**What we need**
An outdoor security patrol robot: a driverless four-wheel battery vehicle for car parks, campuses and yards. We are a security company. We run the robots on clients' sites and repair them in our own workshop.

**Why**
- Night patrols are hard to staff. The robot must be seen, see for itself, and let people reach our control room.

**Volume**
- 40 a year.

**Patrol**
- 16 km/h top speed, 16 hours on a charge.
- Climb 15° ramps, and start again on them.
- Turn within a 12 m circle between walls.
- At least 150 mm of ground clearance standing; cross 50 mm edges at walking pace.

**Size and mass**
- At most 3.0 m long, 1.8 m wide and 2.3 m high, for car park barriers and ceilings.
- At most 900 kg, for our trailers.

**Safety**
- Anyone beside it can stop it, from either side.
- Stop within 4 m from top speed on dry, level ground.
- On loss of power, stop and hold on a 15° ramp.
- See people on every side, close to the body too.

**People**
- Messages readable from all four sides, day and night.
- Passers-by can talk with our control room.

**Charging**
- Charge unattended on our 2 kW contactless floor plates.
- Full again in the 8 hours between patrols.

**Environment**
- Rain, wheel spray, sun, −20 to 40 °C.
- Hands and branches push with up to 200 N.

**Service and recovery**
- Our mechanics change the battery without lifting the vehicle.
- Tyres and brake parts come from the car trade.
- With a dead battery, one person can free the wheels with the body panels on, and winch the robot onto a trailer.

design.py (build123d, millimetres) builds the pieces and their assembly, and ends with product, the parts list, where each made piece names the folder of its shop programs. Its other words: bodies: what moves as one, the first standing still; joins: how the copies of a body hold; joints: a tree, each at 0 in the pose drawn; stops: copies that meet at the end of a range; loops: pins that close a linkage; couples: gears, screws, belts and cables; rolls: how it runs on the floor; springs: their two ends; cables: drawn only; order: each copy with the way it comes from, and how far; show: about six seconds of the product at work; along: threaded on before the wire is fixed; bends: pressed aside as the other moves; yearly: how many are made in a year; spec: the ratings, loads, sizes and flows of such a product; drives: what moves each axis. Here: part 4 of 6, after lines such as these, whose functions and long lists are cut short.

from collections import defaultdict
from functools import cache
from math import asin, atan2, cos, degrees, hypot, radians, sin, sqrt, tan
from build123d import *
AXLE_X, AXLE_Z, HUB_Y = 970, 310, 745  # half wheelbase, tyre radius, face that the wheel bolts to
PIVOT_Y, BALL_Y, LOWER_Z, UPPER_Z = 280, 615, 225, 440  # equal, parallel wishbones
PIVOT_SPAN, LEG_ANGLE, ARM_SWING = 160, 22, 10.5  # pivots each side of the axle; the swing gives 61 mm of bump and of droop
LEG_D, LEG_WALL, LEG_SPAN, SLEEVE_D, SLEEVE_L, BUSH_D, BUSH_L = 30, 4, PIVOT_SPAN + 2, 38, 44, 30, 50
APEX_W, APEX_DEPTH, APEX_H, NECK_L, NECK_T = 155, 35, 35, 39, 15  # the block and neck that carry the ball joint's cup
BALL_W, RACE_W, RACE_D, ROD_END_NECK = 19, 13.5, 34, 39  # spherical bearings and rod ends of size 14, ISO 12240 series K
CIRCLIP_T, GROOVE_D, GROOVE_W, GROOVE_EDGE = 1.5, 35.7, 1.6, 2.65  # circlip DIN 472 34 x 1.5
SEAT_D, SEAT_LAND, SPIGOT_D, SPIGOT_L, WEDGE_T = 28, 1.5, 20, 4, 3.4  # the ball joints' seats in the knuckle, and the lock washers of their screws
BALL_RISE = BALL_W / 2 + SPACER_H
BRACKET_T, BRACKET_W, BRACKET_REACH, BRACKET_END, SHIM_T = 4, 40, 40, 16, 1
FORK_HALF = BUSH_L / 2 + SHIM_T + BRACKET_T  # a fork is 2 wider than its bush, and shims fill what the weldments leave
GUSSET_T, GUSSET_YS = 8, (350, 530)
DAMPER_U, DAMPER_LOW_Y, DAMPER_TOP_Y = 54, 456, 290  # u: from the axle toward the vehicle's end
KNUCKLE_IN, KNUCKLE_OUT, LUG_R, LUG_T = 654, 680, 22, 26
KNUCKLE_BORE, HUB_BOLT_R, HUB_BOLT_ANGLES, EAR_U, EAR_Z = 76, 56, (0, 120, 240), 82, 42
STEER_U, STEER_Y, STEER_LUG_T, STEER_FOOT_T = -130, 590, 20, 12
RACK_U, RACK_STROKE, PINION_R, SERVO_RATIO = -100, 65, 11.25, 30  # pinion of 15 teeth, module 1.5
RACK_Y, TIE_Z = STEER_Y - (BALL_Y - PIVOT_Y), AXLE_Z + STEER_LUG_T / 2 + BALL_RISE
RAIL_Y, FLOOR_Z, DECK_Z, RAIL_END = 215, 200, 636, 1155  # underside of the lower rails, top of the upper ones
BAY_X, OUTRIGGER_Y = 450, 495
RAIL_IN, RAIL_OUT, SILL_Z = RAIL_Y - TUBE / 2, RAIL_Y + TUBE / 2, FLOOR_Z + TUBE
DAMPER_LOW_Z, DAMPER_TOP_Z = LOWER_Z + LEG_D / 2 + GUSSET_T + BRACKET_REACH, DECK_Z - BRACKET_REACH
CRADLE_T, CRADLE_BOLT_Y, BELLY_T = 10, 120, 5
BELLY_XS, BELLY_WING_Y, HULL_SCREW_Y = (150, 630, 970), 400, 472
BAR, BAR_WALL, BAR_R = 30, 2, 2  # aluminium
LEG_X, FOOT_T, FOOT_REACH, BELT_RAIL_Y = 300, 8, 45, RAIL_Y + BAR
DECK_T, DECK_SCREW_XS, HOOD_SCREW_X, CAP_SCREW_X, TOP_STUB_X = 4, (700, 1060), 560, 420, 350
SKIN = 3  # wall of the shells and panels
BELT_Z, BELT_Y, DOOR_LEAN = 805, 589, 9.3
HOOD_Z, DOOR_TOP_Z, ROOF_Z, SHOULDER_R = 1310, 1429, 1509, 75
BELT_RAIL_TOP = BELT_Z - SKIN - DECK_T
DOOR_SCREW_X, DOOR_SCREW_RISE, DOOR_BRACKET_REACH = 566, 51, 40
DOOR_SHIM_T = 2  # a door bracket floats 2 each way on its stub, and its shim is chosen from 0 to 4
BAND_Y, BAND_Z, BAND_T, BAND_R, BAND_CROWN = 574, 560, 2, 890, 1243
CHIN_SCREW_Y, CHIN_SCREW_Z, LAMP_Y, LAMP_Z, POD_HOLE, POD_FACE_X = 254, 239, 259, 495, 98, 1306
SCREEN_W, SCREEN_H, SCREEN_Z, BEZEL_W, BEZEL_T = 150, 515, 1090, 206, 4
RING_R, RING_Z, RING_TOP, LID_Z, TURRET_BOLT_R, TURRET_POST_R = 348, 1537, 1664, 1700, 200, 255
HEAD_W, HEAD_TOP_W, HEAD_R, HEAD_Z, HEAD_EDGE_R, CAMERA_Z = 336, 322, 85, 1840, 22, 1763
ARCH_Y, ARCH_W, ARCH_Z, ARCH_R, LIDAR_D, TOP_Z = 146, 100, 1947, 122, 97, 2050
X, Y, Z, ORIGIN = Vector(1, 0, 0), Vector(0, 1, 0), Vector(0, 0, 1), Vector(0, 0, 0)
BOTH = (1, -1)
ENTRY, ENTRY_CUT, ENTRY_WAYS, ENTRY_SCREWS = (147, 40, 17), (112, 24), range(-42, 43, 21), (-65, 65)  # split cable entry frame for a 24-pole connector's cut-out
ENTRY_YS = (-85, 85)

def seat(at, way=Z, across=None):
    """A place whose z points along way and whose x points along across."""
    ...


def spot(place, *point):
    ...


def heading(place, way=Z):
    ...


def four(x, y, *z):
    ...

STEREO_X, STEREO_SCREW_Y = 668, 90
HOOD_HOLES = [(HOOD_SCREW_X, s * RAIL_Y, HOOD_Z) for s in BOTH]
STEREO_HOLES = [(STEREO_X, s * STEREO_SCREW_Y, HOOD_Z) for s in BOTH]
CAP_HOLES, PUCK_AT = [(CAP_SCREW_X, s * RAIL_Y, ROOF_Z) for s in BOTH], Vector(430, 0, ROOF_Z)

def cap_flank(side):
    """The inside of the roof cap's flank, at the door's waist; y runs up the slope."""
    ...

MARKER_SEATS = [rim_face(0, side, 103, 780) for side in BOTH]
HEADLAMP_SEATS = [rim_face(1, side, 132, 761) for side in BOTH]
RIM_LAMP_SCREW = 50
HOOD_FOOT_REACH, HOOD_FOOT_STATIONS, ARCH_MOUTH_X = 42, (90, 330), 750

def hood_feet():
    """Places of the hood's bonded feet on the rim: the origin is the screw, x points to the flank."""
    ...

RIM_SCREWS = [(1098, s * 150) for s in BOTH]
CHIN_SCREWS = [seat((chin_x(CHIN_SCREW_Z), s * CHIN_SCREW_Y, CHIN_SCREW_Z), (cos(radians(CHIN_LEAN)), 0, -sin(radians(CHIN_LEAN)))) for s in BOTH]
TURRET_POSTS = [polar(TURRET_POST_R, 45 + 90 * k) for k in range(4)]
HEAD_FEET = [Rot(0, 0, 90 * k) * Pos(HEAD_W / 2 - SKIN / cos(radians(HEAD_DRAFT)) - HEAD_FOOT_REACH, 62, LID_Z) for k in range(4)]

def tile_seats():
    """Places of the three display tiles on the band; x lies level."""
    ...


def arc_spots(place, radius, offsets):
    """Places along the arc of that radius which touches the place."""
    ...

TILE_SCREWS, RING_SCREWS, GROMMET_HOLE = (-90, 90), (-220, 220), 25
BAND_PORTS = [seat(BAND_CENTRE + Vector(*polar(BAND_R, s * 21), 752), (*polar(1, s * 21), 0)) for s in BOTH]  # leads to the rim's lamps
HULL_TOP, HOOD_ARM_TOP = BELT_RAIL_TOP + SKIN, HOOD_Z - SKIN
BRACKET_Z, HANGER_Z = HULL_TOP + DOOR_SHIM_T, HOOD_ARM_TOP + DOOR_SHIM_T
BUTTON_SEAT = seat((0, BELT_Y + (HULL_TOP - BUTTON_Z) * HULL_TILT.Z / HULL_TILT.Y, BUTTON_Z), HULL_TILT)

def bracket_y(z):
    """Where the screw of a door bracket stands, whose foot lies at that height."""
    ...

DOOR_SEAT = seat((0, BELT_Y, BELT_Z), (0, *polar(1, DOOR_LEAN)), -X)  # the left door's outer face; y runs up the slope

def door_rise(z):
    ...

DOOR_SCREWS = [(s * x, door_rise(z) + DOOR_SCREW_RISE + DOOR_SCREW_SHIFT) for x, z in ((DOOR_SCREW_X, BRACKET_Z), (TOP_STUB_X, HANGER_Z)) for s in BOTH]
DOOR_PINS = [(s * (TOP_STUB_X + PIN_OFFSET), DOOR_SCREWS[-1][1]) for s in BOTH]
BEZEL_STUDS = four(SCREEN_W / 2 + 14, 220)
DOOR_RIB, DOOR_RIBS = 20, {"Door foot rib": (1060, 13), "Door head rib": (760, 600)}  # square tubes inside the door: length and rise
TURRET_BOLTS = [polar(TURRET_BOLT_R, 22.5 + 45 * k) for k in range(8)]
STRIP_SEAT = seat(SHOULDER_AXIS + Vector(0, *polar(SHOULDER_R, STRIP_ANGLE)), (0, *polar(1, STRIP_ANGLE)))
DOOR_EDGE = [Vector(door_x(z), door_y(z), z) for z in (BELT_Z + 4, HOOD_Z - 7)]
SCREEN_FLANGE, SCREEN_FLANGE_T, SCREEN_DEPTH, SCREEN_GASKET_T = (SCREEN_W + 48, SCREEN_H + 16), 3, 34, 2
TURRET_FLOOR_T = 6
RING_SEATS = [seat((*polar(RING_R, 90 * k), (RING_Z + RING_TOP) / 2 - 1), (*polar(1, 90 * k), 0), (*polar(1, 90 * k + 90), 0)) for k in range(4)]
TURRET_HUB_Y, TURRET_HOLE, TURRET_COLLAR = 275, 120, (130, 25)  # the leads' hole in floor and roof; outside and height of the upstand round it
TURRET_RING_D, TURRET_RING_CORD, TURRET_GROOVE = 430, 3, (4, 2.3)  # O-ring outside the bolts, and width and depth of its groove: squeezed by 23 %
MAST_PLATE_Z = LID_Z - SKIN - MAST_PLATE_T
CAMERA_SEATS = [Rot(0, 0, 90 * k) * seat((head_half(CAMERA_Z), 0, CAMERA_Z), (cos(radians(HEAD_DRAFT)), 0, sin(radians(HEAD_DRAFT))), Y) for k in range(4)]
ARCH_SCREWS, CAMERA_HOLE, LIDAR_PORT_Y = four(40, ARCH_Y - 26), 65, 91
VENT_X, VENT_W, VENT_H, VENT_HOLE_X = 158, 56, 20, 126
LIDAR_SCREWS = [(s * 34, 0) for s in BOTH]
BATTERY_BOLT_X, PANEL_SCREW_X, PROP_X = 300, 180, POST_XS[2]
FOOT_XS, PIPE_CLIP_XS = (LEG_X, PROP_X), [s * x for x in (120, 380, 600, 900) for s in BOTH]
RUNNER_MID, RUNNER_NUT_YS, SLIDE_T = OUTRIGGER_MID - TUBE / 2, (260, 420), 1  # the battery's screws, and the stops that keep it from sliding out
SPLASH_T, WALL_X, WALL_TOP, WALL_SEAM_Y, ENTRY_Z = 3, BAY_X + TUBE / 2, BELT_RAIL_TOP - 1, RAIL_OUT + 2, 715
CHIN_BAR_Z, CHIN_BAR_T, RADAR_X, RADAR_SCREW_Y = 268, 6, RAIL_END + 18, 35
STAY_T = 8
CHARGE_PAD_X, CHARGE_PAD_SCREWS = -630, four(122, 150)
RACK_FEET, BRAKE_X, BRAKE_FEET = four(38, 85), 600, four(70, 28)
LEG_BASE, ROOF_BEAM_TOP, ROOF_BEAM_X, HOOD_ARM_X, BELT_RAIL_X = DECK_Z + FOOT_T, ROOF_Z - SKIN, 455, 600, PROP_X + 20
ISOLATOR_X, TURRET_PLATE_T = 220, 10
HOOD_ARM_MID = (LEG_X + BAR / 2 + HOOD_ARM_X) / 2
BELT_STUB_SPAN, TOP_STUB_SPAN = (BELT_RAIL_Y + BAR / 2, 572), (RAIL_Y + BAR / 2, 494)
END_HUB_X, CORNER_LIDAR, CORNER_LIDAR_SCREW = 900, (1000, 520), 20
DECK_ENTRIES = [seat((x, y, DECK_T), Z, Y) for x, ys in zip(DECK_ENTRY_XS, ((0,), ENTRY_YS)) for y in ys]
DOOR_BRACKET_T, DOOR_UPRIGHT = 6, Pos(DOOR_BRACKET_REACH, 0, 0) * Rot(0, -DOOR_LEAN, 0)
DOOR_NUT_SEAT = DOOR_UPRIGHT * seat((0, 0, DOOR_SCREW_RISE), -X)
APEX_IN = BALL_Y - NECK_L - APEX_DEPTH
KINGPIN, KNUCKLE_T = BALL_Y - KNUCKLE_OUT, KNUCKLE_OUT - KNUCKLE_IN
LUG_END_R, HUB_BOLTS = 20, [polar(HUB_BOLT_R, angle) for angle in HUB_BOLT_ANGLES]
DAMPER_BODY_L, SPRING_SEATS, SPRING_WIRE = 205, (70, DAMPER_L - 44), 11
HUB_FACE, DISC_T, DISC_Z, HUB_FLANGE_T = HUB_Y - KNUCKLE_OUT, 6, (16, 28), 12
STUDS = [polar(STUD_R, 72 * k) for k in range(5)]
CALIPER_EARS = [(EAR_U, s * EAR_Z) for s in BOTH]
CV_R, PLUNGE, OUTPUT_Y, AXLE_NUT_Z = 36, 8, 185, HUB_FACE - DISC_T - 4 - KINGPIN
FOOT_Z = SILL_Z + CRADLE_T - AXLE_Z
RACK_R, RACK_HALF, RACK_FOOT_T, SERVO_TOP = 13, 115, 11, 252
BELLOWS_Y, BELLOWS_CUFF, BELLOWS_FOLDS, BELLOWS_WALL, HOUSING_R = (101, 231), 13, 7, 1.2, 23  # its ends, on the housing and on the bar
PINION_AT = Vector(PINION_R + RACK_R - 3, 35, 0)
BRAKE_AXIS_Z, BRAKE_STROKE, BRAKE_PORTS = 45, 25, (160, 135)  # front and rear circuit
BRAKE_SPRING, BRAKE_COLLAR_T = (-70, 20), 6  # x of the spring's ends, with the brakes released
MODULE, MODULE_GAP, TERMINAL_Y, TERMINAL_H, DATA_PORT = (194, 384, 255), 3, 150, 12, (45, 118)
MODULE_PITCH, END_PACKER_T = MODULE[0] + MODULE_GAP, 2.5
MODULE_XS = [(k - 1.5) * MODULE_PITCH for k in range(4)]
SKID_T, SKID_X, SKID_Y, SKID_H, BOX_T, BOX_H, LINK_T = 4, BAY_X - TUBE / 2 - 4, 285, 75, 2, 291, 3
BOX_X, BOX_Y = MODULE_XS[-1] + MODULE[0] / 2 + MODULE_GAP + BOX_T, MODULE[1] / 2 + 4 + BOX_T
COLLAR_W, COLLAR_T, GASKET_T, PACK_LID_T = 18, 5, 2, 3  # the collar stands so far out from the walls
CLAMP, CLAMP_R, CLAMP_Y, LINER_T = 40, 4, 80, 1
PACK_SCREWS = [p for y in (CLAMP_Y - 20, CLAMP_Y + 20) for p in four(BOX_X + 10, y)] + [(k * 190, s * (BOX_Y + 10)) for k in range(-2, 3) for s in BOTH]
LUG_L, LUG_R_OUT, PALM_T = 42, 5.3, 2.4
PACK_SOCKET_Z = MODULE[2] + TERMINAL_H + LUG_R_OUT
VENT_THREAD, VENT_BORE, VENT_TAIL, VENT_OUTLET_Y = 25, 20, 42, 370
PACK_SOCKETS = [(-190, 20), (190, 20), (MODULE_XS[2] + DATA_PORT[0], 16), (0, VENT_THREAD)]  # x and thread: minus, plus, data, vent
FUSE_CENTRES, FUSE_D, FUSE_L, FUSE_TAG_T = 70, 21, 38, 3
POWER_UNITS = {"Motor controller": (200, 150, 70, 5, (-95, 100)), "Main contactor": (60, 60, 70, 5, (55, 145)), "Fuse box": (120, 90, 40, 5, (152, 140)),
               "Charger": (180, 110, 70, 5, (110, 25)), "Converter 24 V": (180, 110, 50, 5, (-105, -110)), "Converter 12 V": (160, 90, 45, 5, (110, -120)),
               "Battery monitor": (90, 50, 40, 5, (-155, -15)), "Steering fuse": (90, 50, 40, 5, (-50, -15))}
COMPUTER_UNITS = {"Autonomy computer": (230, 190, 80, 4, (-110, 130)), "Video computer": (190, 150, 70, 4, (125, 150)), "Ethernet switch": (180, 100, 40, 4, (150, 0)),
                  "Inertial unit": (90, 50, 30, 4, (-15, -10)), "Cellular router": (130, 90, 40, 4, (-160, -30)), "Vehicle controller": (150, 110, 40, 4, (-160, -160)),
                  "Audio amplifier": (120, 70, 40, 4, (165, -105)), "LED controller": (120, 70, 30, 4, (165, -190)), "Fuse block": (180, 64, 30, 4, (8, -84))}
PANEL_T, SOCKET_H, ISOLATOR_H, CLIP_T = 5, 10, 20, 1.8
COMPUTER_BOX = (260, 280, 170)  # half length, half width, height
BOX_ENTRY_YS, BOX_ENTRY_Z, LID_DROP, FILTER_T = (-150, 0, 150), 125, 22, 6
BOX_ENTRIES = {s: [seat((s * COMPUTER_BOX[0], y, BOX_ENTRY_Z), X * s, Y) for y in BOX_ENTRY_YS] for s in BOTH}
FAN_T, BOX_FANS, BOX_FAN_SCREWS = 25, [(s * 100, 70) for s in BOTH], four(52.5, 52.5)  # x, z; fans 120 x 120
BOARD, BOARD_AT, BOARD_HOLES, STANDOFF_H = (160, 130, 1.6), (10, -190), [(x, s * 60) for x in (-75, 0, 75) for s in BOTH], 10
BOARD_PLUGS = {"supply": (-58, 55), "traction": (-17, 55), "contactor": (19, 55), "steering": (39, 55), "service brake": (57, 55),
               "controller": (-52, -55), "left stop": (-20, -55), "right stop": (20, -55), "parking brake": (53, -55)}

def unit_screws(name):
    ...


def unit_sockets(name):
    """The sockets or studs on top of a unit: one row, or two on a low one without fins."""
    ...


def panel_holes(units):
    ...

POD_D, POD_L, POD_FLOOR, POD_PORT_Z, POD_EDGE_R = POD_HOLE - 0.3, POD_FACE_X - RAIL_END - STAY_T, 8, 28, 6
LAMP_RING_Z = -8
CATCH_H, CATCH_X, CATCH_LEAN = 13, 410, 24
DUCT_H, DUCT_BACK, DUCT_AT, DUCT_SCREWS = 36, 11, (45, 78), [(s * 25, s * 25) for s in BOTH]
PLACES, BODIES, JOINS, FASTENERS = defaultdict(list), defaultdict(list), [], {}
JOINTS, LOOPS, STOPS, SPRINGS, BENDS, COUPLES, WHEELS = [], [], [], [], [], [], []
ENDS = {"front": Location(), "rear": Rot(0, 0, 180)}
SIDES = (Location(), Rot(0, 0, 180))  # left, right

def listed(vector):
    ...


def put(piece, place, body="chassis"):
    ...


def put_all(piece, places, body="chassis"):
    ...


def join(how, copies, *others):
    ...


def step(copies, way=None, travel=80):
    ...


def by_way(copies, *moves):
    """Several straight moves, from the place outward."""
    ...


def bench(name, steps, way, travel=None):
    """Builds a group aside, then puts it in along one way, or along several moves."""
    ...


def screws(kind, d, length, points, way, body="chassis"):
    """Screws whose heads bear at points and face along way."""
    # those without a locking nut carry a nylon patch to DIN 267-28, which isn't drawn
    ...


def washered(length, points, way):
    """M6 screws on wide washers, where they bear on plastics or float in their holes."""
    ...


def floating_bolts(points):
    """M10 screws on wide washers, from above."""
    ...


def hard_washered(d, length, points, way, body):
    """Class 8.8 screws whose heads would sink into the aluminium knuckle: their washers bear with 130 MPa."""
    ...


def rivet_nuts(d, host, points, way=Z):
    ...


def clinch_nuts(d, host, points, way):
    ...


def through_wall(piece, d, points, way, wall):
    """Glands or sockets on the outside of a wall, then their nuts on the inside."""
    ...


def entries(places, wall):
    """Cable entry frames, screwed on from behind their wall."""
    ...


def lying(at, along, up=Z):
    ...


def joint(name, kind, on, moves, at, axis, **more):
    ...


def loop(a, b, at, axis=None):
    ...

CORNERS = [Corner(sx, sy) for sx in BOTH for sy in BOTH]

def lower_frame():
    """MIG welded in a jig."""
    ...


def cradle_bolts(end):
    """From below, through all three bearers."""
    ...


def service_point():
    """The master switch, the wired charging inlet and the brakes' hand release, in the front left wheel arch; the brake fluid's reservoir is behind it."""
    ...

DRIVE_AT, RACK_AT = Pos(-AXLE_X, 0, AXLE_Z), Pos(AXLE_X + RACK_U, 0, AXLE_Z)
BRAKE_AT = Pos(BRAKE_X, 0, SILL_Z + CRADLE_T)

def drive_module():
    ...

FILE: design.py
def steering_module():
    seats = [spot(BRAKE_AT, x, 0, BRAKE_AXIS_Z) for x in BRAKE_SPRING]
    actuator = [put("Brake actuator", BRAKE_AT), put("Brake pushrod", BRAKE_AT, "brake pushrod"), put("Brake spring", seat(seats[0], X))]
    SPRINGS.append({"copy": actuator[2], "from": ["chassis", listed(seats[0])], "to": ["brake pushrod", listed(seats[1])]})
    steps = [step(put("Steering cradle", Pos(0, 0, SILL_Z))), step(actuator, Z),
             screws("Cap screw", 8, 20, [spot(BRAKE_AT, x, y, -CRADLE_T) for x, y in BRAKE_FEET], -Z)]
    joint("brake", "slide", "chassis", "brake pushrod", spot(BRAKE_AT, 0, 0, BRAKE_AXIS_Z), X, range=[0, BRAKE_STROKE])
    column = RACK_AT * Pos(PINION_AT)
    unit = [put("Rack housing", RACK_AT), put("Rack bar", RACK_AT, "rack"), put("Rack pinion", column, "pinion"), put("Steering reducer", column),
            put("Steering stator", column), put("Steering rotor", column, "servo")]
    for s in BOTH:
        ends = [spot(RACK_AT, 0, s * y, 0) for y in BELLOWS_Y]
        unit += [put("Rack bellows", seat(ends[0], Y * s), "rack"), put("Housing clamp", seat(ends[0] + Y * s * BELLOWS_CUFF / 2, Y * s)),
                 put("Bar clamp", seat(ends[1] - Y * s * BELLOWS_CUFF / 2, Y * s), "rack")]
        SPRINGS.append({"copy": unit[-3], "from": ["chassis", listed(ends[0])], "to": ["rack", listed(ends[1])]})  # it stretches and folds between its clamps
    joint("steering", "slide", "chassis", "rack", RACK_AT.position, Y, range=[-RACK_STROKE, RACK_STROKE])
    for body in ("pinion", "servo"):
        joint(body, "hinge", "chassis", body, column.position, Z)
    COUPLES.extend([{"follows": "pinion", "drive": "steering", "ratio": -degrees(1 / PINION_R), "between": ["Rack pinion-1", "Rack bar-1"], "unit": True},
                    {"follows": "servo", "drive": "pinion", "ratio": SERVO_RATIO, "between": ["Steering rotor-1", "Rack pinion-1"], "unit": True}])
    return [*bench("steering module", steps, [Z * 30, X * 780]), *cradle_bolts(ENDS["front"]), by_way(unit, Z * 12, X * 90, Y * 700),
            screws("Cap screw", 8, 20, [spot(RACK_AT, x, y, FOOT_Z + RACK_FOOT_T) for x, y in RACK_FEET], Z)]


def rod_end(ball, toward, body, ball_body, kind=""):
    """A rod end with its lock nut, screwed in along toward."""
    way = -toward.normalized()
    place = seat(ball, way, Z.cross(way))
    return [step(put(f"Lock nut M14{kind}", seat(ball - way * ROD_END_NECK, way), body), way, 10),
            step([put(f"Rod end{kind}", place, body), put(f"Rod end ball{kind}", place, ball_body)], way, 40)]


def pivot_bolt(at, way, opening, body="chassis"):
    """A shim each side of the bush, slid in from the fork's opening; then an M12 bolt from the side that way points to, and its nut."""
    shims = put_all("Pivot shim", [seat(at + way * s * BUSH_L / 2, way * s) for s in BOTH], body)
    return [step(shims, opening, 40), screws("Hex bolt", 12, 80, [at + way * FORK_HALF], way, body), step(put("Nyloc nut M12", seat(at - way * FORK_HALF, -way), body), -way, 24)]


def wishbone(c, level, z):
    body = c.body(f"{level} arm")
    apex = put("Apex block", seat(c.at(0, APEX_IN + APEX_DEPTH / 2, z), c.out), body)
    steps, legs, bushes, bolts = [step(apex)], [], [], []
    for s in BOTH:
        pivot, way = c.at(s * PIVOT_SPAN, PIVOT_Y, z), c.end * s
        along = c.out * cos(radians(LEG_ANGLE)) - way * sin(radians(LEG_ANGLE))
        legs.append(put("Wishbone leg", seat(c.at(s * LEG_SPAN, PIVOT_Y, z), way - along * along.dot(way), along), body))
        sleeve = put("Bush sleeve", seat(pivot, X), body)
        join("weld", legs[-1], apex, sleeve)
        bush = [put("Bush", seat(pivot, X), body), put("Bush core", seat(pivot, X))]
        join("press", bush[0], sleeve)
        steps += [step(legs[-1], -c.out), step(sleeve, -c.out)]
        bushes.append(step(bush, way, 60))
        bolts += pivot_bolt(pivot, way, Z if level == "lower" else -Z)
    if level == "lower":
        gusset = put("Arm gusset", c.flat(0, DAMPER_LOW_Y, z + LEG_D / 2, GUSSET_T), body)
        bracket = put("Pivot bracket", seat(c.at(DAMPER_U, DAMPER_LOW_Y, DAMPER_LOW_Z - BRACKET_REACH)), body)
        join("weld", gusset, *legs, bracket)
        steps += [step(gusset, Z), step(bracket, Z)]
    ball, away = c.at(0, BALL_Y, z), Z if level == "upper" else -Z
    neck, cup = put("Ball neck", c.flat(0, BALL_Y, z - NECK_T / 2, NECK_T), body), put("Ball cup", seat(ball, away), body)
    bearing = [put("Joint race", seat(ball, away), body), put("Joint ball", seat(ball, X, Y), c.body("knuckle"))]
    clip = put("Circlip", seat(ball + away * (RACE_W / 2 + GROOVE_W - CIRCLIP_T), away), body)
    join("weld", neck, apex, cup)
    join("snap", clip, cup)
    steps += [step(neck, c.out), step(cup, c.out), *bushes, step(bearing, away, 30), step(clip, away, 10)]
    if level == "upper":
        ties = put_all("Arm tie", [seat(at, c.leg, c.leg.cross(Z)) for at in c.tie_spots()], body)
        join("tie", ties, legs[1])
        steps.append({"put": ties, "in_place": "tied"})
    return bench(body, steps, c.out, 120) + bolts


def damper(c):
    low, top = c.at(DAMPER_U, DAMPER_LOW_Y, DAMPER_LOW_Z), c.at(DAMPER_U, DAMPER_TOP_Y, DAMPER_TOP_Z)
    place, arm, tube_body, rod_body = seat(low, top - low), c.body("lower arm"), c.body("damper"), c.body("damper rod")
    unit = [put("Damper body", place, tube_body), put("Damper rod", place, rod_body), put("Front spring" if c.sx > 0 else "Rear spring", place, tube_body),
            put("Damper buffer", place, rod_body)]
    joint(c.body("damper eye"), "hinge", arm, tube_body, low, X)
    joint(c.body("damper stroke"), "slide", tube_body, rod_body, spot(place, 0, 0, DAMPER_BODY_L), heading(place))
    loop("chassis", rod_body, top, X)
    SPRINGS.append({"copy": unit[2], "from": [tube_body, listed(spot(place, 0, 0, SPRING_SEATS[0]))], "to": [rod_body, listed(spot(place, 0, 0, SPRING_SEATS[1]))]})
    STOPS.extend({"joint": c.body("suspension"), "at": s * ARM_SWING, "between": unit[:2]} for s in BOTH)
    BENDS.append([unit[3], unit[0]])
    return [step(unit, c.out, 300), *pivot_bolt(low, c.end, c.out, arm), *pivot_bolt(top, c.end, c.out)]


def half_shaft(c):
    """Equal angles at both joints give the wheel the output's speed; the inner one plunges."""
    inner, outer, side = c.at(0, PIVOT_Y, AXLE_Z), c.at(0, BALL_Y, AXLE_Z), c.name.split()[1]
    output, shaft, cages = f"{side} output", f"{side} half shaft", (f"{side} inner cage", f"{side} outer cage")
    unit = [put("Inner CV joint", seat(inner, -c.out), output), put("Outer CV joint", seat(outer, c.out), c.body("wheel")), put("Half shaft", seat(inner, c.out), shaft),
            *[put("CV cage", seat(at, c.out), cage) for at, cage in zip((inner, outer), cages)], *put_all("CV boot", [seat(inner, c.out), seat(outer, -c.out)], shaft)]
    join("press", unit[0], f"{side.capitalize()} output-1")  # a spline with a snap ring
    joint(cages[0], "turn-slide", output, cages[0], inner, c.out, about=listed(X))
    joint(shaft, "hinge", cages[0], shaft, inner, Z)
    joint(cages[1], "hinge", shaft, cages[1], outer, Z)
    for s in BOTH:
        loop(cages[1], c.body("wheel"), outer + X * s * 30, X)
    return [by_way(unit, c.out * 40, c.end * -30, c.out * 420)]


def spacer(ball, up, body):
    return put("Ball spacer", seat(ball - up * BALL_RISE, up), body)


def ball_bolt(ball, up, length, body):
    """The ball's second spacer, then the screw from up, at 70 N m."""
    return [step(spacer(ball, -up, body), up, 15), screws("Cap screw", 14, length, [ball + up * BALL_RISE], up, body)]


def wheel_corner(c):
    knuckle, wheel, lower, upper, tie = (c.body(part) for part in ("knuckle", "wheel", "lower arm", "upper arm", "tie rod"))
    face = c.at(0, KNUCKLE_OUT, AXLE_Z)
    upright, level = seat(face, c.out, Z), seat(face, c.out, c.end)
    steps = wishbone(c, "lower", LOWER_Z) + damper(c) + wishbone(c, "upper", UPPER_Z) + (half_shaft(c) if c.sx < 0 else [])

    foot = put("Steering foot", seat(c.at(-EAR_U, KNUCKLE_IN, AXLE_Z), -c.out), knuckle)
    lug = put("Steering lug", c.flat(STEER_U, STEER_Y, AXLE_Z - STEER_LUG_T / 2, STEER_LUG_T), knuckle)
    join("weld", foot, lug)
    balls = ((c.at(0, BALL_Y, LOWER_Z), -Z), (c.at(0, BALL_Y, UPPER_Z), Z))
    carrier, seats = put("Knuckle", upright, knuckle), put_all("Ball seat", [seat(ball - up * BALL_RISE, up) for ball, up in balls], knuckle)
    join("press", seats, carrier)
    aside = [step(carrier), step(seats[0], -Z, 20), step(seats[1], Z, 20), *bench(c.body("steering arm"), [step(foot), step(lug, -c.out)], -c.out, 80),
             *hard_washered(10, 40, [c.at(-EAR_U, KNUCKLE_OUT, AXLE_Z + s * EAR_Z) for s in BOTH], c.out, knuckle),
             step([put("Hub housing", upright, knuckle), put("Hub flange", level, wheel)], c.out),
             *hard_washered(12, 45, [spot(upright, *p, -KNUCKLE_T) for p in HUB_BOLTS], -c.out, knuckle),
             step(put("Brake disc", level, wheel), c.out), step(put("Brake caliper", level, knuckle), c.end, 120),
             *hard_washered(10, 40, [spot(level, *p, -KNUCKLE_T) for p in CALIPER_EARS], -c.out, knuckle)]
    steps += bench(knuckle, aside, c.out, 200)
    for ball, up in balls:  # screws of class 10.9 at 130 N m: 46 kN, which holds 6.5 kN across the ball by friction alone
        steps += [step(spacer(ball, -up, knuckle), up, 15), step(put("Wedge washer", seat(ball + up * BALL_RISE, up), knuckle), up, 15),
                  screws("Cap screw", 14, 60, [ball + up * (BALL_RISE + WEDGE_T)], up, knuckle)]
    if c.sx < 0:
        steps.append(step(put("Axle nut", seat(c.at(0, BALL_Y + AXLE_NUT_Z, AXLE_Z), c.out), wheel), c.out, 50))

    inner, outer, anchor = c.at(RACK_U, RACK_Y, TIE_Z), c.at(STEER_U, STEER_Y, TIE_Z), "rack" if c.sx > 0 else "chassis"
    along = (outer - inner).normalized()
    aside = [step(put("Tie rod", seat(inner + along * ROD_END_NECK, along), tie)), *rod_end(inner, along, tie, anchor, " fine"), *rod_end(outer, -along, tie, knuckle)]
    way_in = [Z * 16, c.out * 30 - c.end * 110, c.out * 500]
    steps += [by_way(spacer(inner, Z, anchor), *way_in), step(spacer(outer, Z, knuckle), Z, 15)]
    steps += bench(tie, aside, way_in) + ball_bolt(inner, Z, 50, anchor) + ball_bolt(outer, Z, 50, knuckle)

    rim = level * Pos(0, 0, HUB_FACE)
    mounted, ring_copy = [put(piece, rim, wheel) for piece in ("Wheel", "Tyre", "Centre cap")], put("White ring", rim, wheel)
    join("glue", ring_copy, mounted[1])
    steps += [step(mounted, c.out, 260), step(put_all("Wheel nut", [rim * Pos(*p, 14) for p in STUDS], wheel), c.out, 60), step(ring_copy, c.out, 30)]

    joint(c.body("suspension"), "hinge", "chassis", lower, c.at(0, PIVOT_Y, LOWER_Z), X * c.sy, range=[-ARM_SWING, ARM_SWING], holds_by="load")
    joint(c.body("upper pivot"), "hinge", "chassis", upper, c.at(0, PIVOT_Y, UPPER_Z), X * c.sy)
    joint(c.body("kingpin"), "ball", lower, knuckle, c.at(0, BALL_Y, LOWER_Z), Z)
    joint(tie, "ball", anchor, tie, inner, Z)
    joint(wheel, "hinge", knuckle, wheel, rim.position, Y)
    loop(upper, knuckle, c.at(0, BALL_Y, UPPER_Z))
    loop(tie, knuckle, outer)
    WHEELS.append([wheel, mounted[1]])
    return steps


def belly():
    under = Pos(0, 0, FLOOR_Z - BELLY_T)
    aside = [step(put("Belly plate", under)), step(put("Charge pad", Pos(CHARGE_PAD_X, 0, FLOOR_Z)), Z),
             screws("Button screw", 5, 12, [spot(under, CHARGE_PAD_X + x, y, 0) for x, y in CHARGE_PAD_SCREWS], -Z),
             *through_wall("Vent outlet", VENT_THREAD, [(0, VENT_OUTLET_Y, FLOOR_Z)], Z, BELLY_T)]
    points = [p for x in BELLY_XS for p in four(x, RAIL_Y)] + four(BAY_X, BELLY_WING_Y)
    return [*bench("belly", aside, -Z, 100), *washered(20, [spot(under, *p, 0) for p in points], -Z)]


BATTERY_FLOOR = SILL_Z + SLIDE_T + SKID_T
TERMINAL_Z, BATTERY_LID_Z = BATTERY_FLOOR + MODULE[2] + TERMINAL_H, BATTERY_FLOOR + BOX_H + COLLAR_T + GASKET_T
PACK_POLES = [Vector(x, TERMINAL_Y, TERMINAL_Z) for x in (MODULE_XS[0], MODULE_XS[-1])]
PACK_PORTS = [Vector(x, BOX_Y, BATTERY_FLOOR + PACK_SOCKET_Z) for x, _ in PACK_SOCKETS]
# Every second module is turned round, so each link joins a plus to the next minus: minus lug, 12.8, link, 25.6, fuse, 38.4, link, 51.2 V, plus lug
MODULE_SEATS = [Pos(x, 0, BATTERY_FLOOR) * Rot(0, 0, 180 * (k % 2)) for k, x in enumerate(MODULE_XS)]


def battery():
    """The pack is built and shut on the bench, and slides in from the left with nothing plugged in."""
    skid, collar = put("Battery skid", Pos(0, 0, SILL_Z + SLIDE_T)), put("Battery collar", Pos(0, 0, BATTERY_FLOOR + BOX_H))
    walls = [put(piece, side * Pos(0, 0, BATTERY_FLOOR)) for piece, side in zip(("Socket wall", "Battery wall"), SIDES)]
    join("weld", walls, skid, collar)
    join("weld", *walls)
    links = [spot(place, 0, -TERMINAL_Y, MODULE[2] + TERMINAL_H) + X * MODULE_PITCH / 2 for place in MODULE_SEATS[:-1]]
    tags = [links[1] + X * s * FUSE_CENTRES / 2 for s in BOTH]
    fuse = [step(put("Pack fuse", Pos(links[1] + Z * LINK_T))), step(put_all("Fuse link", [Pos(links[1] + X * s * (MODULE_PITCH + FUSE_CENTRES) / 4) for s in BOTH]), -Z, 20),
            screws("Cap screw", 8, 16, [at + Z * (LINK_T + FUSE_TAG_T) for at in tags], Z), step(put_all("Nyloc nut M8", [seat(at, -Z) for at in tags]), -Z, 15)]
    cover, gasket = put("Battery lid", Pos(0, 0, BATTERY_LID_Z)), put("Battery gasket", Pos(0, 0, BATTERY_LID_Z - GASKET_T))
    clamps = put_all("Battery clamp", [Pos(0, s * CLAMP_Y, BATTERY_LID_Z - CLAMP / 2) for s in BOTH])
    pads = put_all("Battery pad", [Pos(0, s * CLAMP_Y, BATTERY_FLOOR + MODULE[2]) for s in BOTH])
    liners = put_all("Lid liner", [seat((0, s * TERMINAL_Y, BATTERY_LID_Z), -Z) for s in BOTH])
    join("weld", clamps, cover)
    join("glue", [gasket, *liners], cover)
    modules, middle = put_all("Battery module", MODULE_SEATS), BATTERY_FLOOR + MODULE[2] / 2
    packers = put_all("Module packer", [seat((x + MODULE[0] / 2, 0, middle), X, Y) for x in MODULE_XS[:-1]])
    ends = put_all("End packer", [seat((s * (BOX_X - BOX_T), 0, middle), -X * s, Y) for s in BOTH])  # a bead of sealant along the top edge keeps each in its slot
    for piece, host in (*zip(pads, clamps), *zip(packers, modules), *zip(ends, walls)):
        join("glue", piece, host)
    row = [put_in for module, frame in zip(modules, packers) for put_in in bench(module.lower(), [step(module), step(frame, X, 20)], Z, 320)]
    lid = [step(cover), step(clamps, -Z), step(pads, -Z), step([gasket, *liners], -Z)]
    aside = [step(skid), step(walls[0], Z), step(walls[1], Z), step(collar, Z), *row, step(modules[-1], Z, 320), step(ends, Z, 320),
             *through_wall("Power socket", 20, PACK_PORTS[:2], Y, BOX_T), *through_wall("Data socket", 16, PACK_PORTS[2:3], Y, BOX_T),
             *through_wall("Pack vent", VENT_THREAD, PACK_PORTS[3:], Y, BOX_T),
             step(put_all("Battery link", [Pos(at) for at in links[::2]]), Z), *bench("pack fuse", fuse, Z, 80),
             screws("Cap screw", 8, 16, [at + Vector(s * MODULE_PITCH / 2, 0, LINK_T) for at in links for s in BOTH], Z),
             step(put_all("Cable lug", [lying(at, X * -at.X) for at in PACK_POLES]), Z), screws("Cap screw", 8, 16, [at + Z * PALM_T for at in PACK_POLES], Z),
             *bench("battery lid", lid, Z, 80), screws("Button screw", 5, 12, [(*p, BATTERY_LID_Z + PACK_LID_T) for p in PACK_SCREWS], Z)]
    return [*bench("battery", aside, Y, 900), *floating_bolts(four(BATTERY_BOLT_X, RUNNER_NUT_YS[0], BATTERY_FLOOR)),
            screws("Cap screw", 10, 20, four(BATTERY_BOLT_X, RUNNER_NUT_YS[1], SILL_Z + SLIDE_T), Z)]


COMPUTER_Z, LEG_TIE_ZS = BELT_RAIL_TOP + ISOLATOR_H, (1130, 1230, 1325)


def power_panel():
    top = DECK_Z + PANEL_T
    aside = [step(put("Power panel", Pos(0, 0, DECK_Z))), step([put(name, Pos(*unit[4], top)) for name, unit in POWER_UNITS.items()], Z),
             screws("Button screw", 5, 12, [(*p, DECK_Z) for p in panel_holes(POWER_UNITS)], -Z)]
    return [*bench("power panel", aside, Z, 150), screws("Button screw", 6, 20, four(PANEL_SCREW_X, RAIL_Y, top), Z)]

def upper_frame():
    """TIG welded in a jig."""
    belt, arm, beam = BELT_RAIL_TOP - BAR / 2, HOOD_ARM_TOP - BAR / 2, ROOF_BEAM_TOP - BAR / 2
    rails = {s: put("Belt rail", Pos(0, s * BELT_RAIL_Y, belt)) for s in BOTH}
    beams = {s: put("Roof beam", Pos(0, s * RAIL_Y, beam)) for s in BOTH}
    legs, uprights, feet, arms, stubs, nuts = {}, defaultdict(list), [], [], [], []
    for c in CORNERS:
        for piece, x, top in (("Roof leg", LEG_X, ROOF_BEAM_TOP - BAR), ("Belt prop", PROP_X, BELT_RAIL_TOP)):
            uprights[c.sy].append(put(piece, lying((c.sx * x, c.sy * RAIL_Y, (LEG_BASE + top) / 2), Z, X)))
            feet.append(put("Frame foot", lying((c.sx * x, c.sy * RAIL_Y, DECK_Z), c.end)))
            join("weld", uprights[c.sy][-1], feet[-1], rails[c.sy])
            legs[c.sx * x, c.sy] = uprights[c.sy][-1]
        arms.append(put("Hood arm", lying((c.sx * HOOD_ARM_MID, c.sy * RAIL_Y, arm), c.end)))
        join("weld", legs[c.sx * LEG_X, c.sy], arms[-1], beams[c.sy])
        nuts += rivet_nuts(6, arms[-1], [(c.sx * HOOD_SCREW_X, c.sy * RAIL_Y, HOOD_ARM_TOP)])
        for piece, x, span, z, host in (("Belt stub", DOOR_SCREW_X, BELT_STUB_SPAN, belt, rails[c.sy]), ("Top stub", TOP_STUB_X, TOP_STUB_SPAN, arm, arms[-1])):
            stubs.append(put(piece, lying((c.sx * x, c.sy * sum(span) / 2, z), c.out)))
            join("weld", stubs[-1], host)
            nuts += rivet_nuts(6, stubs[-1], [(c.sx * x, c.sy * bracket_y(BRACKET_Z if z == belt else HANGER_Z), z + BAR / 2)])
    crosses = []
    for s in BOTH:
        for x, z, hosts in ((LEG_X, beam, beams.values()), (LEG_X, belt, [legs[s * LEG_X, t] for t in BOTH]), (PROP_X, belt, [legs[s * PROP_X, t] for t in BOTH])):
            crosses.append(put("Body cross", lying((s * x, 0, z), Y)))
            join("weld", crosses[-1], *hosts)
        nuts += rivet_nuts(6, rails[s], [(t * x, s * BELT_RAIL_Y, BELT_RAIL_TOP) for t in BOTH for x in (ISOLATOR_X, *DECK_SCREW_XS)])
        nuts += rivet_nuts(6, beams[s], [(t * CAP_SCREW_X, s * RAIL_Y, ROOF_BEAM_TOP) for t in BOTH])
    plate = put("Turret plate", Pos(0, 0, ROOF_BEAM_TOP - TURRET_PLATE_T))
    join("weld", plate, *beams.values())
    ties = put_all("Leg tie", [Pos(-LEG_X, RAIL_Y, z) for z in LEG_TIE_ZS])
    feed_ties = put_all("Feed tie", [Pos(-LEG_X, -RAIL_Y, z) * Rot(0, 0, 180) for z in LEG_TIE_ZS])
    join("tie", ties, legs[-LEG_X, 1])
    join("tie", feed_ties, legs[-LEG_X, -1])
    aside = [step(rails[1]), step(uprights[1], -Y), step(beams[1], Z), step(crosses, -Y), step(uprights[-1], -Y), step(rails[-1], -Y), step(beams[-1], Z),
             step(feet, -Z), step(arms, Z, 60), step(stubs, Z, 60), step(plate, Z), step(nuts, Z, 25), {"put": ties + feed_ties, "in_place": "tied"}]
    return [*bench("upper frame", aside, Z, 200), *floating_bolts([p for x in FOOT_XS for p in four(x - FOOT_REACH, RAIL_Y, LEG_BASE)])]


def computer_box():
    half_x, half_y, height = COMPUTER_BOX
    floor, box = COMPUTER_Z + BOX_T, put("Computer box", Pos(0, 0, COMPUTER_Z))
    posts = [Vector(BOARD_AT[0] + x, BOARD_AT[1] + y, COMPUTER_Z) for x, y in BOARD_HOLES]
    standoffs = put_all("Standoff M3", [Pos(at) for at in posts])
    join("press", standoffs, box)  # self-clinching
    holes = [Vector(x + dx, half_y, COMPUTER_Z + z + dz) for x, z in BOX_FANS for dx, dz in BOX_FAN_SCREWS]
    aside = [step(box), step(standoffs, -Z, 20), step(put_all("Box fan", [seat((x, half_y - BOX_T, COMPUTER_Z + z), -Y) for x, z in BOX_FANS]), -Y, 30),
             step(put_all("Box filter", [seat((x, half_y, COMPUTER_Z + z), Y) for x, z in BOX_FANS]), Y, 30),
             screws("Cap screw", 4, 40, [at + Y * FILTER_T for at in holes], Y), step(put_all("Nyloc nut M4", [seat(at - Y * (BOX_T + FAN_T), -Y) for at in holes]), -Y, 12)]
    for s in BOTH:
        aside += [clinch_nuts(5, box, [(t * ISOLATOR_X, s * (half_y - BOX_T), COMPUTER_Z + height - LID_DROP) for t in BOTH], -Y * s),
                  *entries([Pos(0, 0, COMPUTER_Z) * at for at in BOX_ENTRIES[s]], BOX_T)]
    aside += [step([put(name, Pos(*unit[4], floor)) for name, unit in COMPUTER_UNITS.items()], Z, 200),
              screws("Button screw", 4, 10, [(*p, COMPUTER_Z) for p in panel_holes(COMPUTER_UNITS)], -Z),
              step(put("Safety board", Pos(*BOARD_AT, COMPUTER_Z + STANDOFF_H)), Z, 200), screws("Cap screw", 3, 6, [at + Z * (STANDOFF_H + BOARD[2]) for at in posts], Z)]
    return [step(put_all("Isolator", [Pos(p) for p in four(ISOLATOR_X, BELT_RAIL_Y, BELT_RAIL_TOP)]), Z, 30), *bench("computer box", aside, [Z * 24, Y * 900]),
            step(put_all("Nyloc nut M6", [Pos(p) for p in four(ISOLATOR_X, BELT_RAIL_Y, floor)]), Z, 25),
            by_way(put("Computer lid", Pos(0, 0, COMPUTER_Z + height)), Z * 40, Y * 900),
            *[screws("Button screw", 5, 8, [(t * ISOLATOR_X, s * (half_y + BOX_T), COMPUTER_Z + height - LID_DROP) for t in BOTH], Y * s) for s in BOTH]]


def curved_display(piece, place, radius, offsets):
    """A display module, screwed on from behind its 2 mm carrier."""
    return [step(put(piece, place), heading(place), 30), *[screws("Button screw", 4, 6, [spot(at, 0, 0, -2)], -heading(at)) for at in arc_spots(place, radius, offsets)]]


END_HUB_AT = lying((END_HUB_X, 0, BELT_RAIL_TOP + DECK_T), -Y)
POD_SEATS = [seat((RAIL_END + STAY_T, s * LAMP_Y, LAMP_Z), X, -Y * s) for s in BOTH]


def nose(name, end):
    """Deck, band, chin and belt rim of one end."""
    ahead, deck_top = heading(end, X), BELT_RAIL_TOP + DECK_T
    deck, band = put("Deck", end * Pos(0, 0, BELT_RAIL_TOP)), put("Nose band", end)
    join("weld", deck, band)
    aside = [step(deck), step(band, -Z), clinch_nuts(6, deck, [spot(end, *p, BELT_RAIL_TOP) for p in RIM_SCREWS], -Z)]
    aside += entries([end * Pos(0, 0, BELT_RAIL_TOP) * at for at in DECK_ENTRIES], DECK_T)
    aside += [step(put("Grommet", end * port), heading(end * port), 20) for port in BAND_PORTS]
    for tile in tile_seats():
        aside += curved_display("Display tile", end * tile, BAND_R, TILE_SCREWS)
    aside += [step(put_all("Corner lidar", [end * seat((CORNER_LIDAR[0], s * CORNER_LIDAR[1], BELT_RAIL_TOP), -Z) for s in BOTH]), -Z, 260),
              screws("Countersunk screw", 4, 12, [spot(end, CORNER_LIDAR[0] + x, y, deck_top) for x, y in four(CORNER_LIDAR_SCREW, CORNER_LIDAR[1])], Z),
              step(put("End hub", end * END_HUB_AT), Z), screws("Button screw", 4, 10, [spot(end * END_HUB_AT, x, y, -DECK_T) for x, y in unit_screws("End hub")], -Z)]
    steps = [step(put("Radar", end * Pos(RADAR_X, 0, CHIN_BAR_Z)), ahead), screws("Button screw", 5, 12, [spot(end, RADAR_X, s * RADAR_SCREW_Y, CHIN_BAR_Z - CHIN_BAR_T) for s in BOTH], -Z),
             *bench(f"{name} deck", aside, [Z * 12, ahead * 700]), screws("Button screw", 6, 16, [spot(end, x, s * BELT_RAIL_Y, deck_top) for x in DECK_SCREW_XS for s in BOTH], Z)]

    chin, seats = put("Chin", end), [end * at for at in POD_SEATS]
    pods = put_all("Lamp pod", seats)
    join("glue", pods, chin)  # methacrylate adhesive; the pods' screws hold the chin's top
    steps += [*bench(f"{name} chin", [step(chin), step(pods, ahead, 180)], ahead, 320), *washered(12, [spot(end * at) for at in CHIN_SCREWS], heading(end * CHIN_SCREWS[0]))]
    for pod, place in zip(pods, seats):
        lamp = [put(piece, place * Pos(0, 0, POD_L + z)) for piece, z in (("Spot lamp", 0), ("Spot lens", 0), ("Lamp ring", LAMP_RING_Z))]
        join("press", lamp[2], pod)
        steps += [*[fixing | {"travel": 180} for fixing in washered(20, [spot(place, 0, 0, POD_FLOOR)], ahead)], step(lamp, ahead, 60)]

    rim, seal = put("Belt rim", end), put("Hood foot seal", end)
    join("glue", seal, rim)
    aside = [step(rim), step(seal, Z, 20)]
    for pieces, places in (((f"{name.capitalize()} marker lamp",), MARKER_SEATS), (("Headlamp", "Headlamp lens"), HEADLAMP_SEATS)):
        for place in (end * at for at in places):
            aside += [step([put(piece, place * Pos(0, 0, 9 * k)) for k, piece in enumerate(pieces)], heading(place), 20),
                      screws("Button screw", 4, 8, [spot(place, s * RIM_LAMP_SCREW, 0, -SKIN) for s in BOTH], -heading(place))]
    return [*steps, *bench(f"{name} rim", aside, [Z * 90, ahead * 700]), *washered(16, [spot(end, *p, BELT_Z) for p in RIM_SCREWS], Z)]


DUCT_SEATS = {side: cap_flank(side) * Pos(-side * DUCT_AT[0], DUCT_AT[1], 0) * Rot(180, 0, 0) for side in BOTH}


def hood_seal_seat(side):
    """On the door's edge, with x across the seam and y out of the door."""
    a, b, out = (Vector(v.X, side * v.Y, v.Z) for v in (*DOOR_EDGE, heading(DOOR_SEAT)))
    across = (b - a).cross(out) * -side
    return seat((a + b) / 2, across.cross(out), across)


def hood_and_cap(name, end):
    hood, aside = put("Hood", end), []
    for place in (end * at for at in hood_feet()):
        foot = put("Hood foot", place)
        join("glue", foot, hood)  # polyurethane adhesive
        aside += bench(foot.lower(), [step(foot), clinch_nuts(6, foot, [spot(place, 0, 0, SKIN)], Z)], -Z, 100)
    stereo = end * Pos(STEREO_X, 0, HOOD_Z)
    aside = [step(hood), *aside, step(put("Stereo camera", stereo), Z), step(put("Stereo housing", stereo), Z),
             screws("Tapping screw", 4.2, 16, [spot(end, x, y, z - SKIN) for x, y, z in STEREO_HOLES], -Z)]
    seals = put_all("Hood seal", [end * hood_seal_seat(side) for side in BOTH])
    join("glue", seals, hood)
    aside.append(step(seals, -heading(end, X), 40))
    steps = [*bench(f"{name} hood", aside, [Z * 60, heading(end, X) * 800]), *washered(16, [spot(end, *p) for p in HOOD_HOLES], Z)]
    for at in hood_feet():  # a driver reaches these straight from below, in the wheel arch
        way = [-Z * 170, heading(end, X) * (ARCH_MOUTH_X - at.position.X), heading(end, Y) * at.position.Y]
        steps += [by_way(fixing["put"], *way) for fixing in washered(20, [spot(end * at, 0, 0, -SKIN - DECK_T)], -Z)]
    cap, seal = put("Roof cap", end), put("Cap seal", end)
    join("glue", seal, cap)
    steps.append(by_way(seal, heading(end, X) * 20, Z * 260))
    aside = [step(cap), step(put("Roof antenna", end * Pos(PUCK_AT)), Z, 30), step(put("Antenna nut", end * seat(PUCK_AT - Z * SKIN, -Z)), -Z, 25)]
    for side, duct_name, stack, length in ((1, "Louvre duct", (("Louvre filter", FILTER_T), ("Fan", FAN_T)), 38), (-1, "Speaker duct", (("Speaker", 2),), 9.5)):
        place, depth = end * DUCT_SEATS[side], DUCT_H
        duct, way = put(duct_name, end * cap_flank(side)), heading(place)
        join("glue", duct, cap)
        aside.append(step(duct, way, 40))
        for piece, thickness in stack:
            aside.append(step(put(piece, place * Pos(0, 0, depth)), way, 40))
            depth += thickness
        aside.append(screws("Tapping screw", 3.5, length, [spot(place, *p, depth) for p in DUCT_SCREWS], way))
    return [*steps, *bench(f"{name} roof cap", aside, Z, 260), *washered(16, [spot(end, *p) for p in CAP_HOLES], Z)]


def roof():
    panel, strips = put("Roof panel", Location()), put_all("Shoulder lamp", [side * STRIP_SEAT for side in SIDES])
    seals = put_all("Door head seal", [side * DOOR_SEAT for side in SIDES])
    join("glue", strips + seals, panel)
    aside = [step(panel), *[step(seal, -heading(side * DOOR_SEAT), 20) for seal, side in zip(seals, SIDES)],
             *[step(strip, heading(side * STRIP_SEAT), 20) for strip, side in zip(strips, SIDES)]]
    return bench("roof", aside, Z, 120)


def turret():
    base = ROOF_Z + TURRET_FLOOR_T
    floor, drum, posts = put("Turret floor", Pos(0, 0, ROOF_Z)), put("Turret drum", Location()), put_all("Turret post", [Pos(*p, base) for p in TURRET_POSTS])
    collar, o_ring = put("Turret collar", Pos(0, 0, base)), put("Turret O-ring", Pos(0, 0, ROOF_Z + TURRET_GROOVE[1] / 2))
    join("weld", [drum, collar, *posts], floor)
    join("glue", o_ring, floor)  # dabs of adhesive keep it in its groove while the turret is lowered
    aside = [step(floor), step([collar, *posts], Z), step(drum, Z, 220), step(o_ring, -Z, 20)]
    for arc in RING_SEATS:
        aside += curved_display("Ring display", arc, RING_R, RING_SCREWS)
    aside += [step(put("Turret hub", Pos(0, TURRET_HUB_Y, base)), Z, 220), screws("Countersunk screw", 4, 16, [(x, TURRET_HUB_Y + y, ROOF_Z) for x, y in unit_screws("Turret hub")], -Z)]
    steps = [*bench("turret base", aside, Z, 60), screws("Cap screw", 8, 20, [(*p, base) for p in TURRET_BOLTS], Z)]

    arch = put("Arch", Location())
    mast = [step(arch), clinch_nuts(5, arch, [(*p, HEAD_Z + SKIN) for p in ARCH_SCREWS], Z),
            step([put(f"Top lidar {part}", Pos(0, 0, ARCH_Z)) for part in ("base", "window", "cap")], Z), screws("Button screw", 5, 12, [(*p, ARCH_Z - SKIN) for p in LIDAR_SCREWS], -Z)]
    head = put("Camera head", Location())
    sleeves = put_all("Head sleeve", [Pos(*p, HEAD_Z - SKIN) for p in ARCH_SCREWS])
    join("glue", sleeves, head)  # polyurethane adhesive, which seals their holes
    aside = [step(head), step(sleeves, Z, 15), step(put("Antenna", Pos(0, 0, HEAD_Z)), Z, 30), step(put("Antenna nut", seat(Z * (HEAD_Z - SKIN), -Z)), -Z, 160),
             *through_wall("Cable gland M20", 20, [(0, LIDAR_PORT_Y, HEAD_Z)], Z, SKIN), *bench("mast", mast, Z, 80)]
    vents = put_all("Head vent", ENDS.values())
    join("glue", vents, head)
    aside += [*through_wall("Breather", 16, [(s * VENT_HOLE_X, 0, HEAD_Z) for s in BOTH], Z, SKIN), step(vents, Z, 40)]
    for place, at in zip(CAMERA_SEATS, HEAD_FEET):
        foot = put("Head foot", at)
        join("glue", foot, head)  # polyurethane adhesive
        aside += [step(put("Dome camera", place), heading(place), 60), step(put("Camera nut", place * seat(Z * -SKIN, -Z)), -heading(place), 55),
                  *bench(foot.lower(), [step(foot), clinch_nuts(5, foot, [spot(at, 0, 0, SKIN)], Z)], -Z, 80)]
    aside += [step(put_all("Mast pillar", [Pos(*p, LID_Z - SKIN) for p in ARCH_SCREWS]), -Z, 160), step(put("Turret lid", Location()), -Z), step(put("Mast plate", Pos(0, 0, MAST_PLATE_Z)), -Z),
              screws("Button screw", 5, 16, [(*tuple(p)[:2], MAST_PLATE_Z) for p in (*ARCH_SCREWS, *[at.position for at in HEAD_FEET])], -Z)]
    return [*steps, *bench("turret top", aside, Z, 80), *washered(25, [(*p, LID_Z) for p in TURRET_POSTS], Z)]


SCREEN_SEAT = DOOR_SEAT * Pos(0, door_rise(SCREEN_Z), -SKIN - SCREEN_GASKET_T)


def flank(name, side):
    """Hull side and door."""
    out, button = heading(side, Y), side * BUTTON_SEAT
    hull, plate, seal = put("Hull side", side), put("Button plate", button), put("Door foot seal", side)
    join("glue", [plate, seal], hull)
    aside = [step(hull), step(seal, Z, 20), step(plate, heading(button), 20), step(put("Stop button", button * Pos(0, 0, 2)), heading(button), 40),
             step(put("Stop contacts", button * seat(Z * -SKIN, -Z)), -heading(button), 80)]
    steps = [*bench(f"{name} hull side", aside, out, 200), *washered(20, [spot(side, s * BAY_X, HULL_SCREW_Y, FLOOR_Z - SKIN) for s in BOTH], -Z)]
    for piece, x, z in (("Door bracket", DOOR_SCREW_X, BRACKET_Z), ("Door hanger", TOP_STUB_X, HANGER_Z)):  # all four are set to a gauge that has the door's holes
        for s in BOTH:
            place = side * lying((s * x, bracket_y(z), z), Y)
            bracket, nut = put(piece, place), place * DOOR_NUT_SEAT
            steps += [by_way(put("Door shim", place * Pos(0, 0, -DOOR_SHIM_T)), Z * 10, out * 120),
                      *bench(bracket.lower(), [step(bracket), clinch_nuts(6, bracket, [spot(nut, 0, 0, DOOR_BRACKET_T)], heading(nut))], [Z * 8, out * 120]),
                      *[by_way(fixing["put"], Z * 30, heading(side, X) * -s * 90, out * 300) for fixing in washered(25, [spot(place, 0, 0, DOOR_BRACKET_T)], Z)]]
    face = side * DOOR_SEAT
    normal, middle, glass = heading(face), face * Pos(0, door_rise(SCREEN_Z), 0), side * SCREEN_SEAT
    bezel, studs = put("Screen bezel", middle), put_all("Stud M4", [middle * seat((*p, BEZEL_T), -Z) for p in BEZEL_STUDS])
    join("press", studs, bezel)  # self-clinching, with flush heads
    door, ribs = put("Door", face * Pos(0, 0, -SKIN)), [put(piece, face * Pos(0, rise, -SKIN - DOOR_RIB / 2)) for piece, (_, rise) in DOOR_RIBS.items()]
    join("glue", ribs, door)  # methacrylate adhesive
    pins = put_all("Door pin", [face * seat((*p, 0), -Z) for p in DOOR_PINS])
    catches = put_all("Door catch", [face * Pos(s * CATCH_X, DOOR_SCREWS[-1][1], 0) * Rot(0, 0, 90 + s * (CATCH_LEAN - 90)) for s in BOTH])
    join("press", pins, door)
    join("glue", catches, door)
    aside = [step(door), step(pins, normal, 35), step(ribs, -normal, 30), *bench(f"{name} bezel", [step(bezel), step(studs, normal, 25)], normal, 30), step(catches, normal, 20),
             step(put("Screen gasket", glass), -normal, 30), step(put("Side screen", glass), -normal, 30),
             step(put_all("Nyloc nut M4", [glass * seat((*p, -SCREEN_FLANGE_T), -Z) for p in BEZEL_STUDS]), -normal, 15)]
    return [*steps, *bench(f"{name} door", aside, normal, 150), screws("Security screw", 6, 16, [spot(face, *p, 0) for p in DOOR_SCREWS], normal)]


ORDER = lower_frame() + drive_module() + steering_module()
for corner in CORNERS:
    ORDER += wheel_corner(corner)
ORDER += belly() + service_point() + battery() + power_panel() + upper_frame() + computer_box() + roof()
for end_name, end_place in ENDS.items():
    ORDER += nose(end_name, end_place) + hood_and_cap(end_name, end_place)
ORDER += turret() + flank("left", SIDES[0]) + flank("right", SIDES[1])


# ================================================================ cables and brake pipes
# Of their ties, only those on the roof legs and the wishbones are drawn
CABLES = []
SAME = None  # a coordinate that stays as it was at the point before
PLUS, MINUS, PHASE, SUPPLY, DATA, BUS, SAFETY, LEAD = (f"{colour} plastic" for colour in ("red", "black", "orange", "brown", "blue", "#7a3fa0", "yellow", "black"))
ENTRY_LEVEL = COMPUTER_Z + BOX_ENTRY_Z
WAYS, BOX_WAYS = ([y + way for y in ys for way in ENTRY_WAYS] for ys in (ENTRY_YS, BOX_ENTRY_YS))  # y of each way through the entry frames


def run(d, points, body="chassis"):
    """Straight lengths through the points, with each corner bent to a radius of five diameters, or less where there is no room for it."""
    corners = []
    for point in points:
        corners.append(Vector(*(new if new is not None else tuple(corners[-1])[k] for k, new in enumerate(point))))
    legs = [b - a for a, b in zip(corners, corners[1:])]
    halves = [0, *[tan(radians(a.get_angle(b)) / 2) for a, b in zip(legs, legs[1:])], 0]
    room = [0.98 * leg.length / max(a + b, 0.001) for leg, a, b in zip(legs, halves, halves[1:])]
    stops = [(corners[0], legs[0])]
    for k in range(1, len(legs)):
        reach = halves[k] * min(room[k - 1], room[k], 5 * d)
        stops += [(corners[k] - legs[k - 1].normalized() * reach, legs[k - 1]), (corners[k] + legs[k].normalized() * reach, legs[k])]
    stops = [stop for stop, after in zip(stops, [*stops[1:], (corners[-1],)]) if stop is stops[0] or (after[0] - stop[0]).length > d] + [(corners[-1], legs[-1])]
    return [[body, at, way.normalized()] for at, way in stops]


def lay(d, finish, stops, place=Location()):
    CABLES.append({"d": d, "finish": finish, "through": [[body, listed(spot(place, *at)), listed(heading(place, way))] for body, at, way in stops]})


def cable(d, finish, *points, place=Location()):
    lay(d, finish, run(d, points), place)


def socket(name, k):
    if name == "End hub":
        return spot(END_HUB_AT, *unit_sockets(name)[k])
    return spot(PLACES[name][0], *unit_sockets(name)[k])


def plug(name):
    return spot(PLACES["Safety board"][0], *BOARD_PLUGS[name], BOARD[2] + 12)


def rise(at, z):
    return at, (at.X, at.Y, z)


def drop(z, at):
    return rise(at, z)[::-1]


def jumper(d, finish, a, z, b):
    cable(d, finish, *rise(a, z), *drop(z, b))


def leave_box(at, z, end, way, out):
    """From a socket in the computer box, through one way of its entry frames, to that x."""
    y, wall = BOX_WAYS[way], end * (COMPUTER_BOX[0] - 14)
    return *rise(at, z), (wall - end * 32, y, ENTRY_LEVEL), (end * out, y, ENTRY_LEVEL)


def bulkhead(end, way, out=560):
    """Outward through one way of a bulkhead's entry frames."""
    return (end * (WALL_X - 55), WAYS[way], ENTRY_Z), (end * out, WAYS[way], ENTRY_Z)


def enter(place, depth, back, *offset):
    """Along a place's z axis, to a depth under it."""
    return spot(place, *(offset or (0, 0)), -depth - back), spot(place, *(offset or (0, 0)), -depth)


def sockets(name):
    return [socket(name, k) for k in range(len(unit_sockets(name)))]
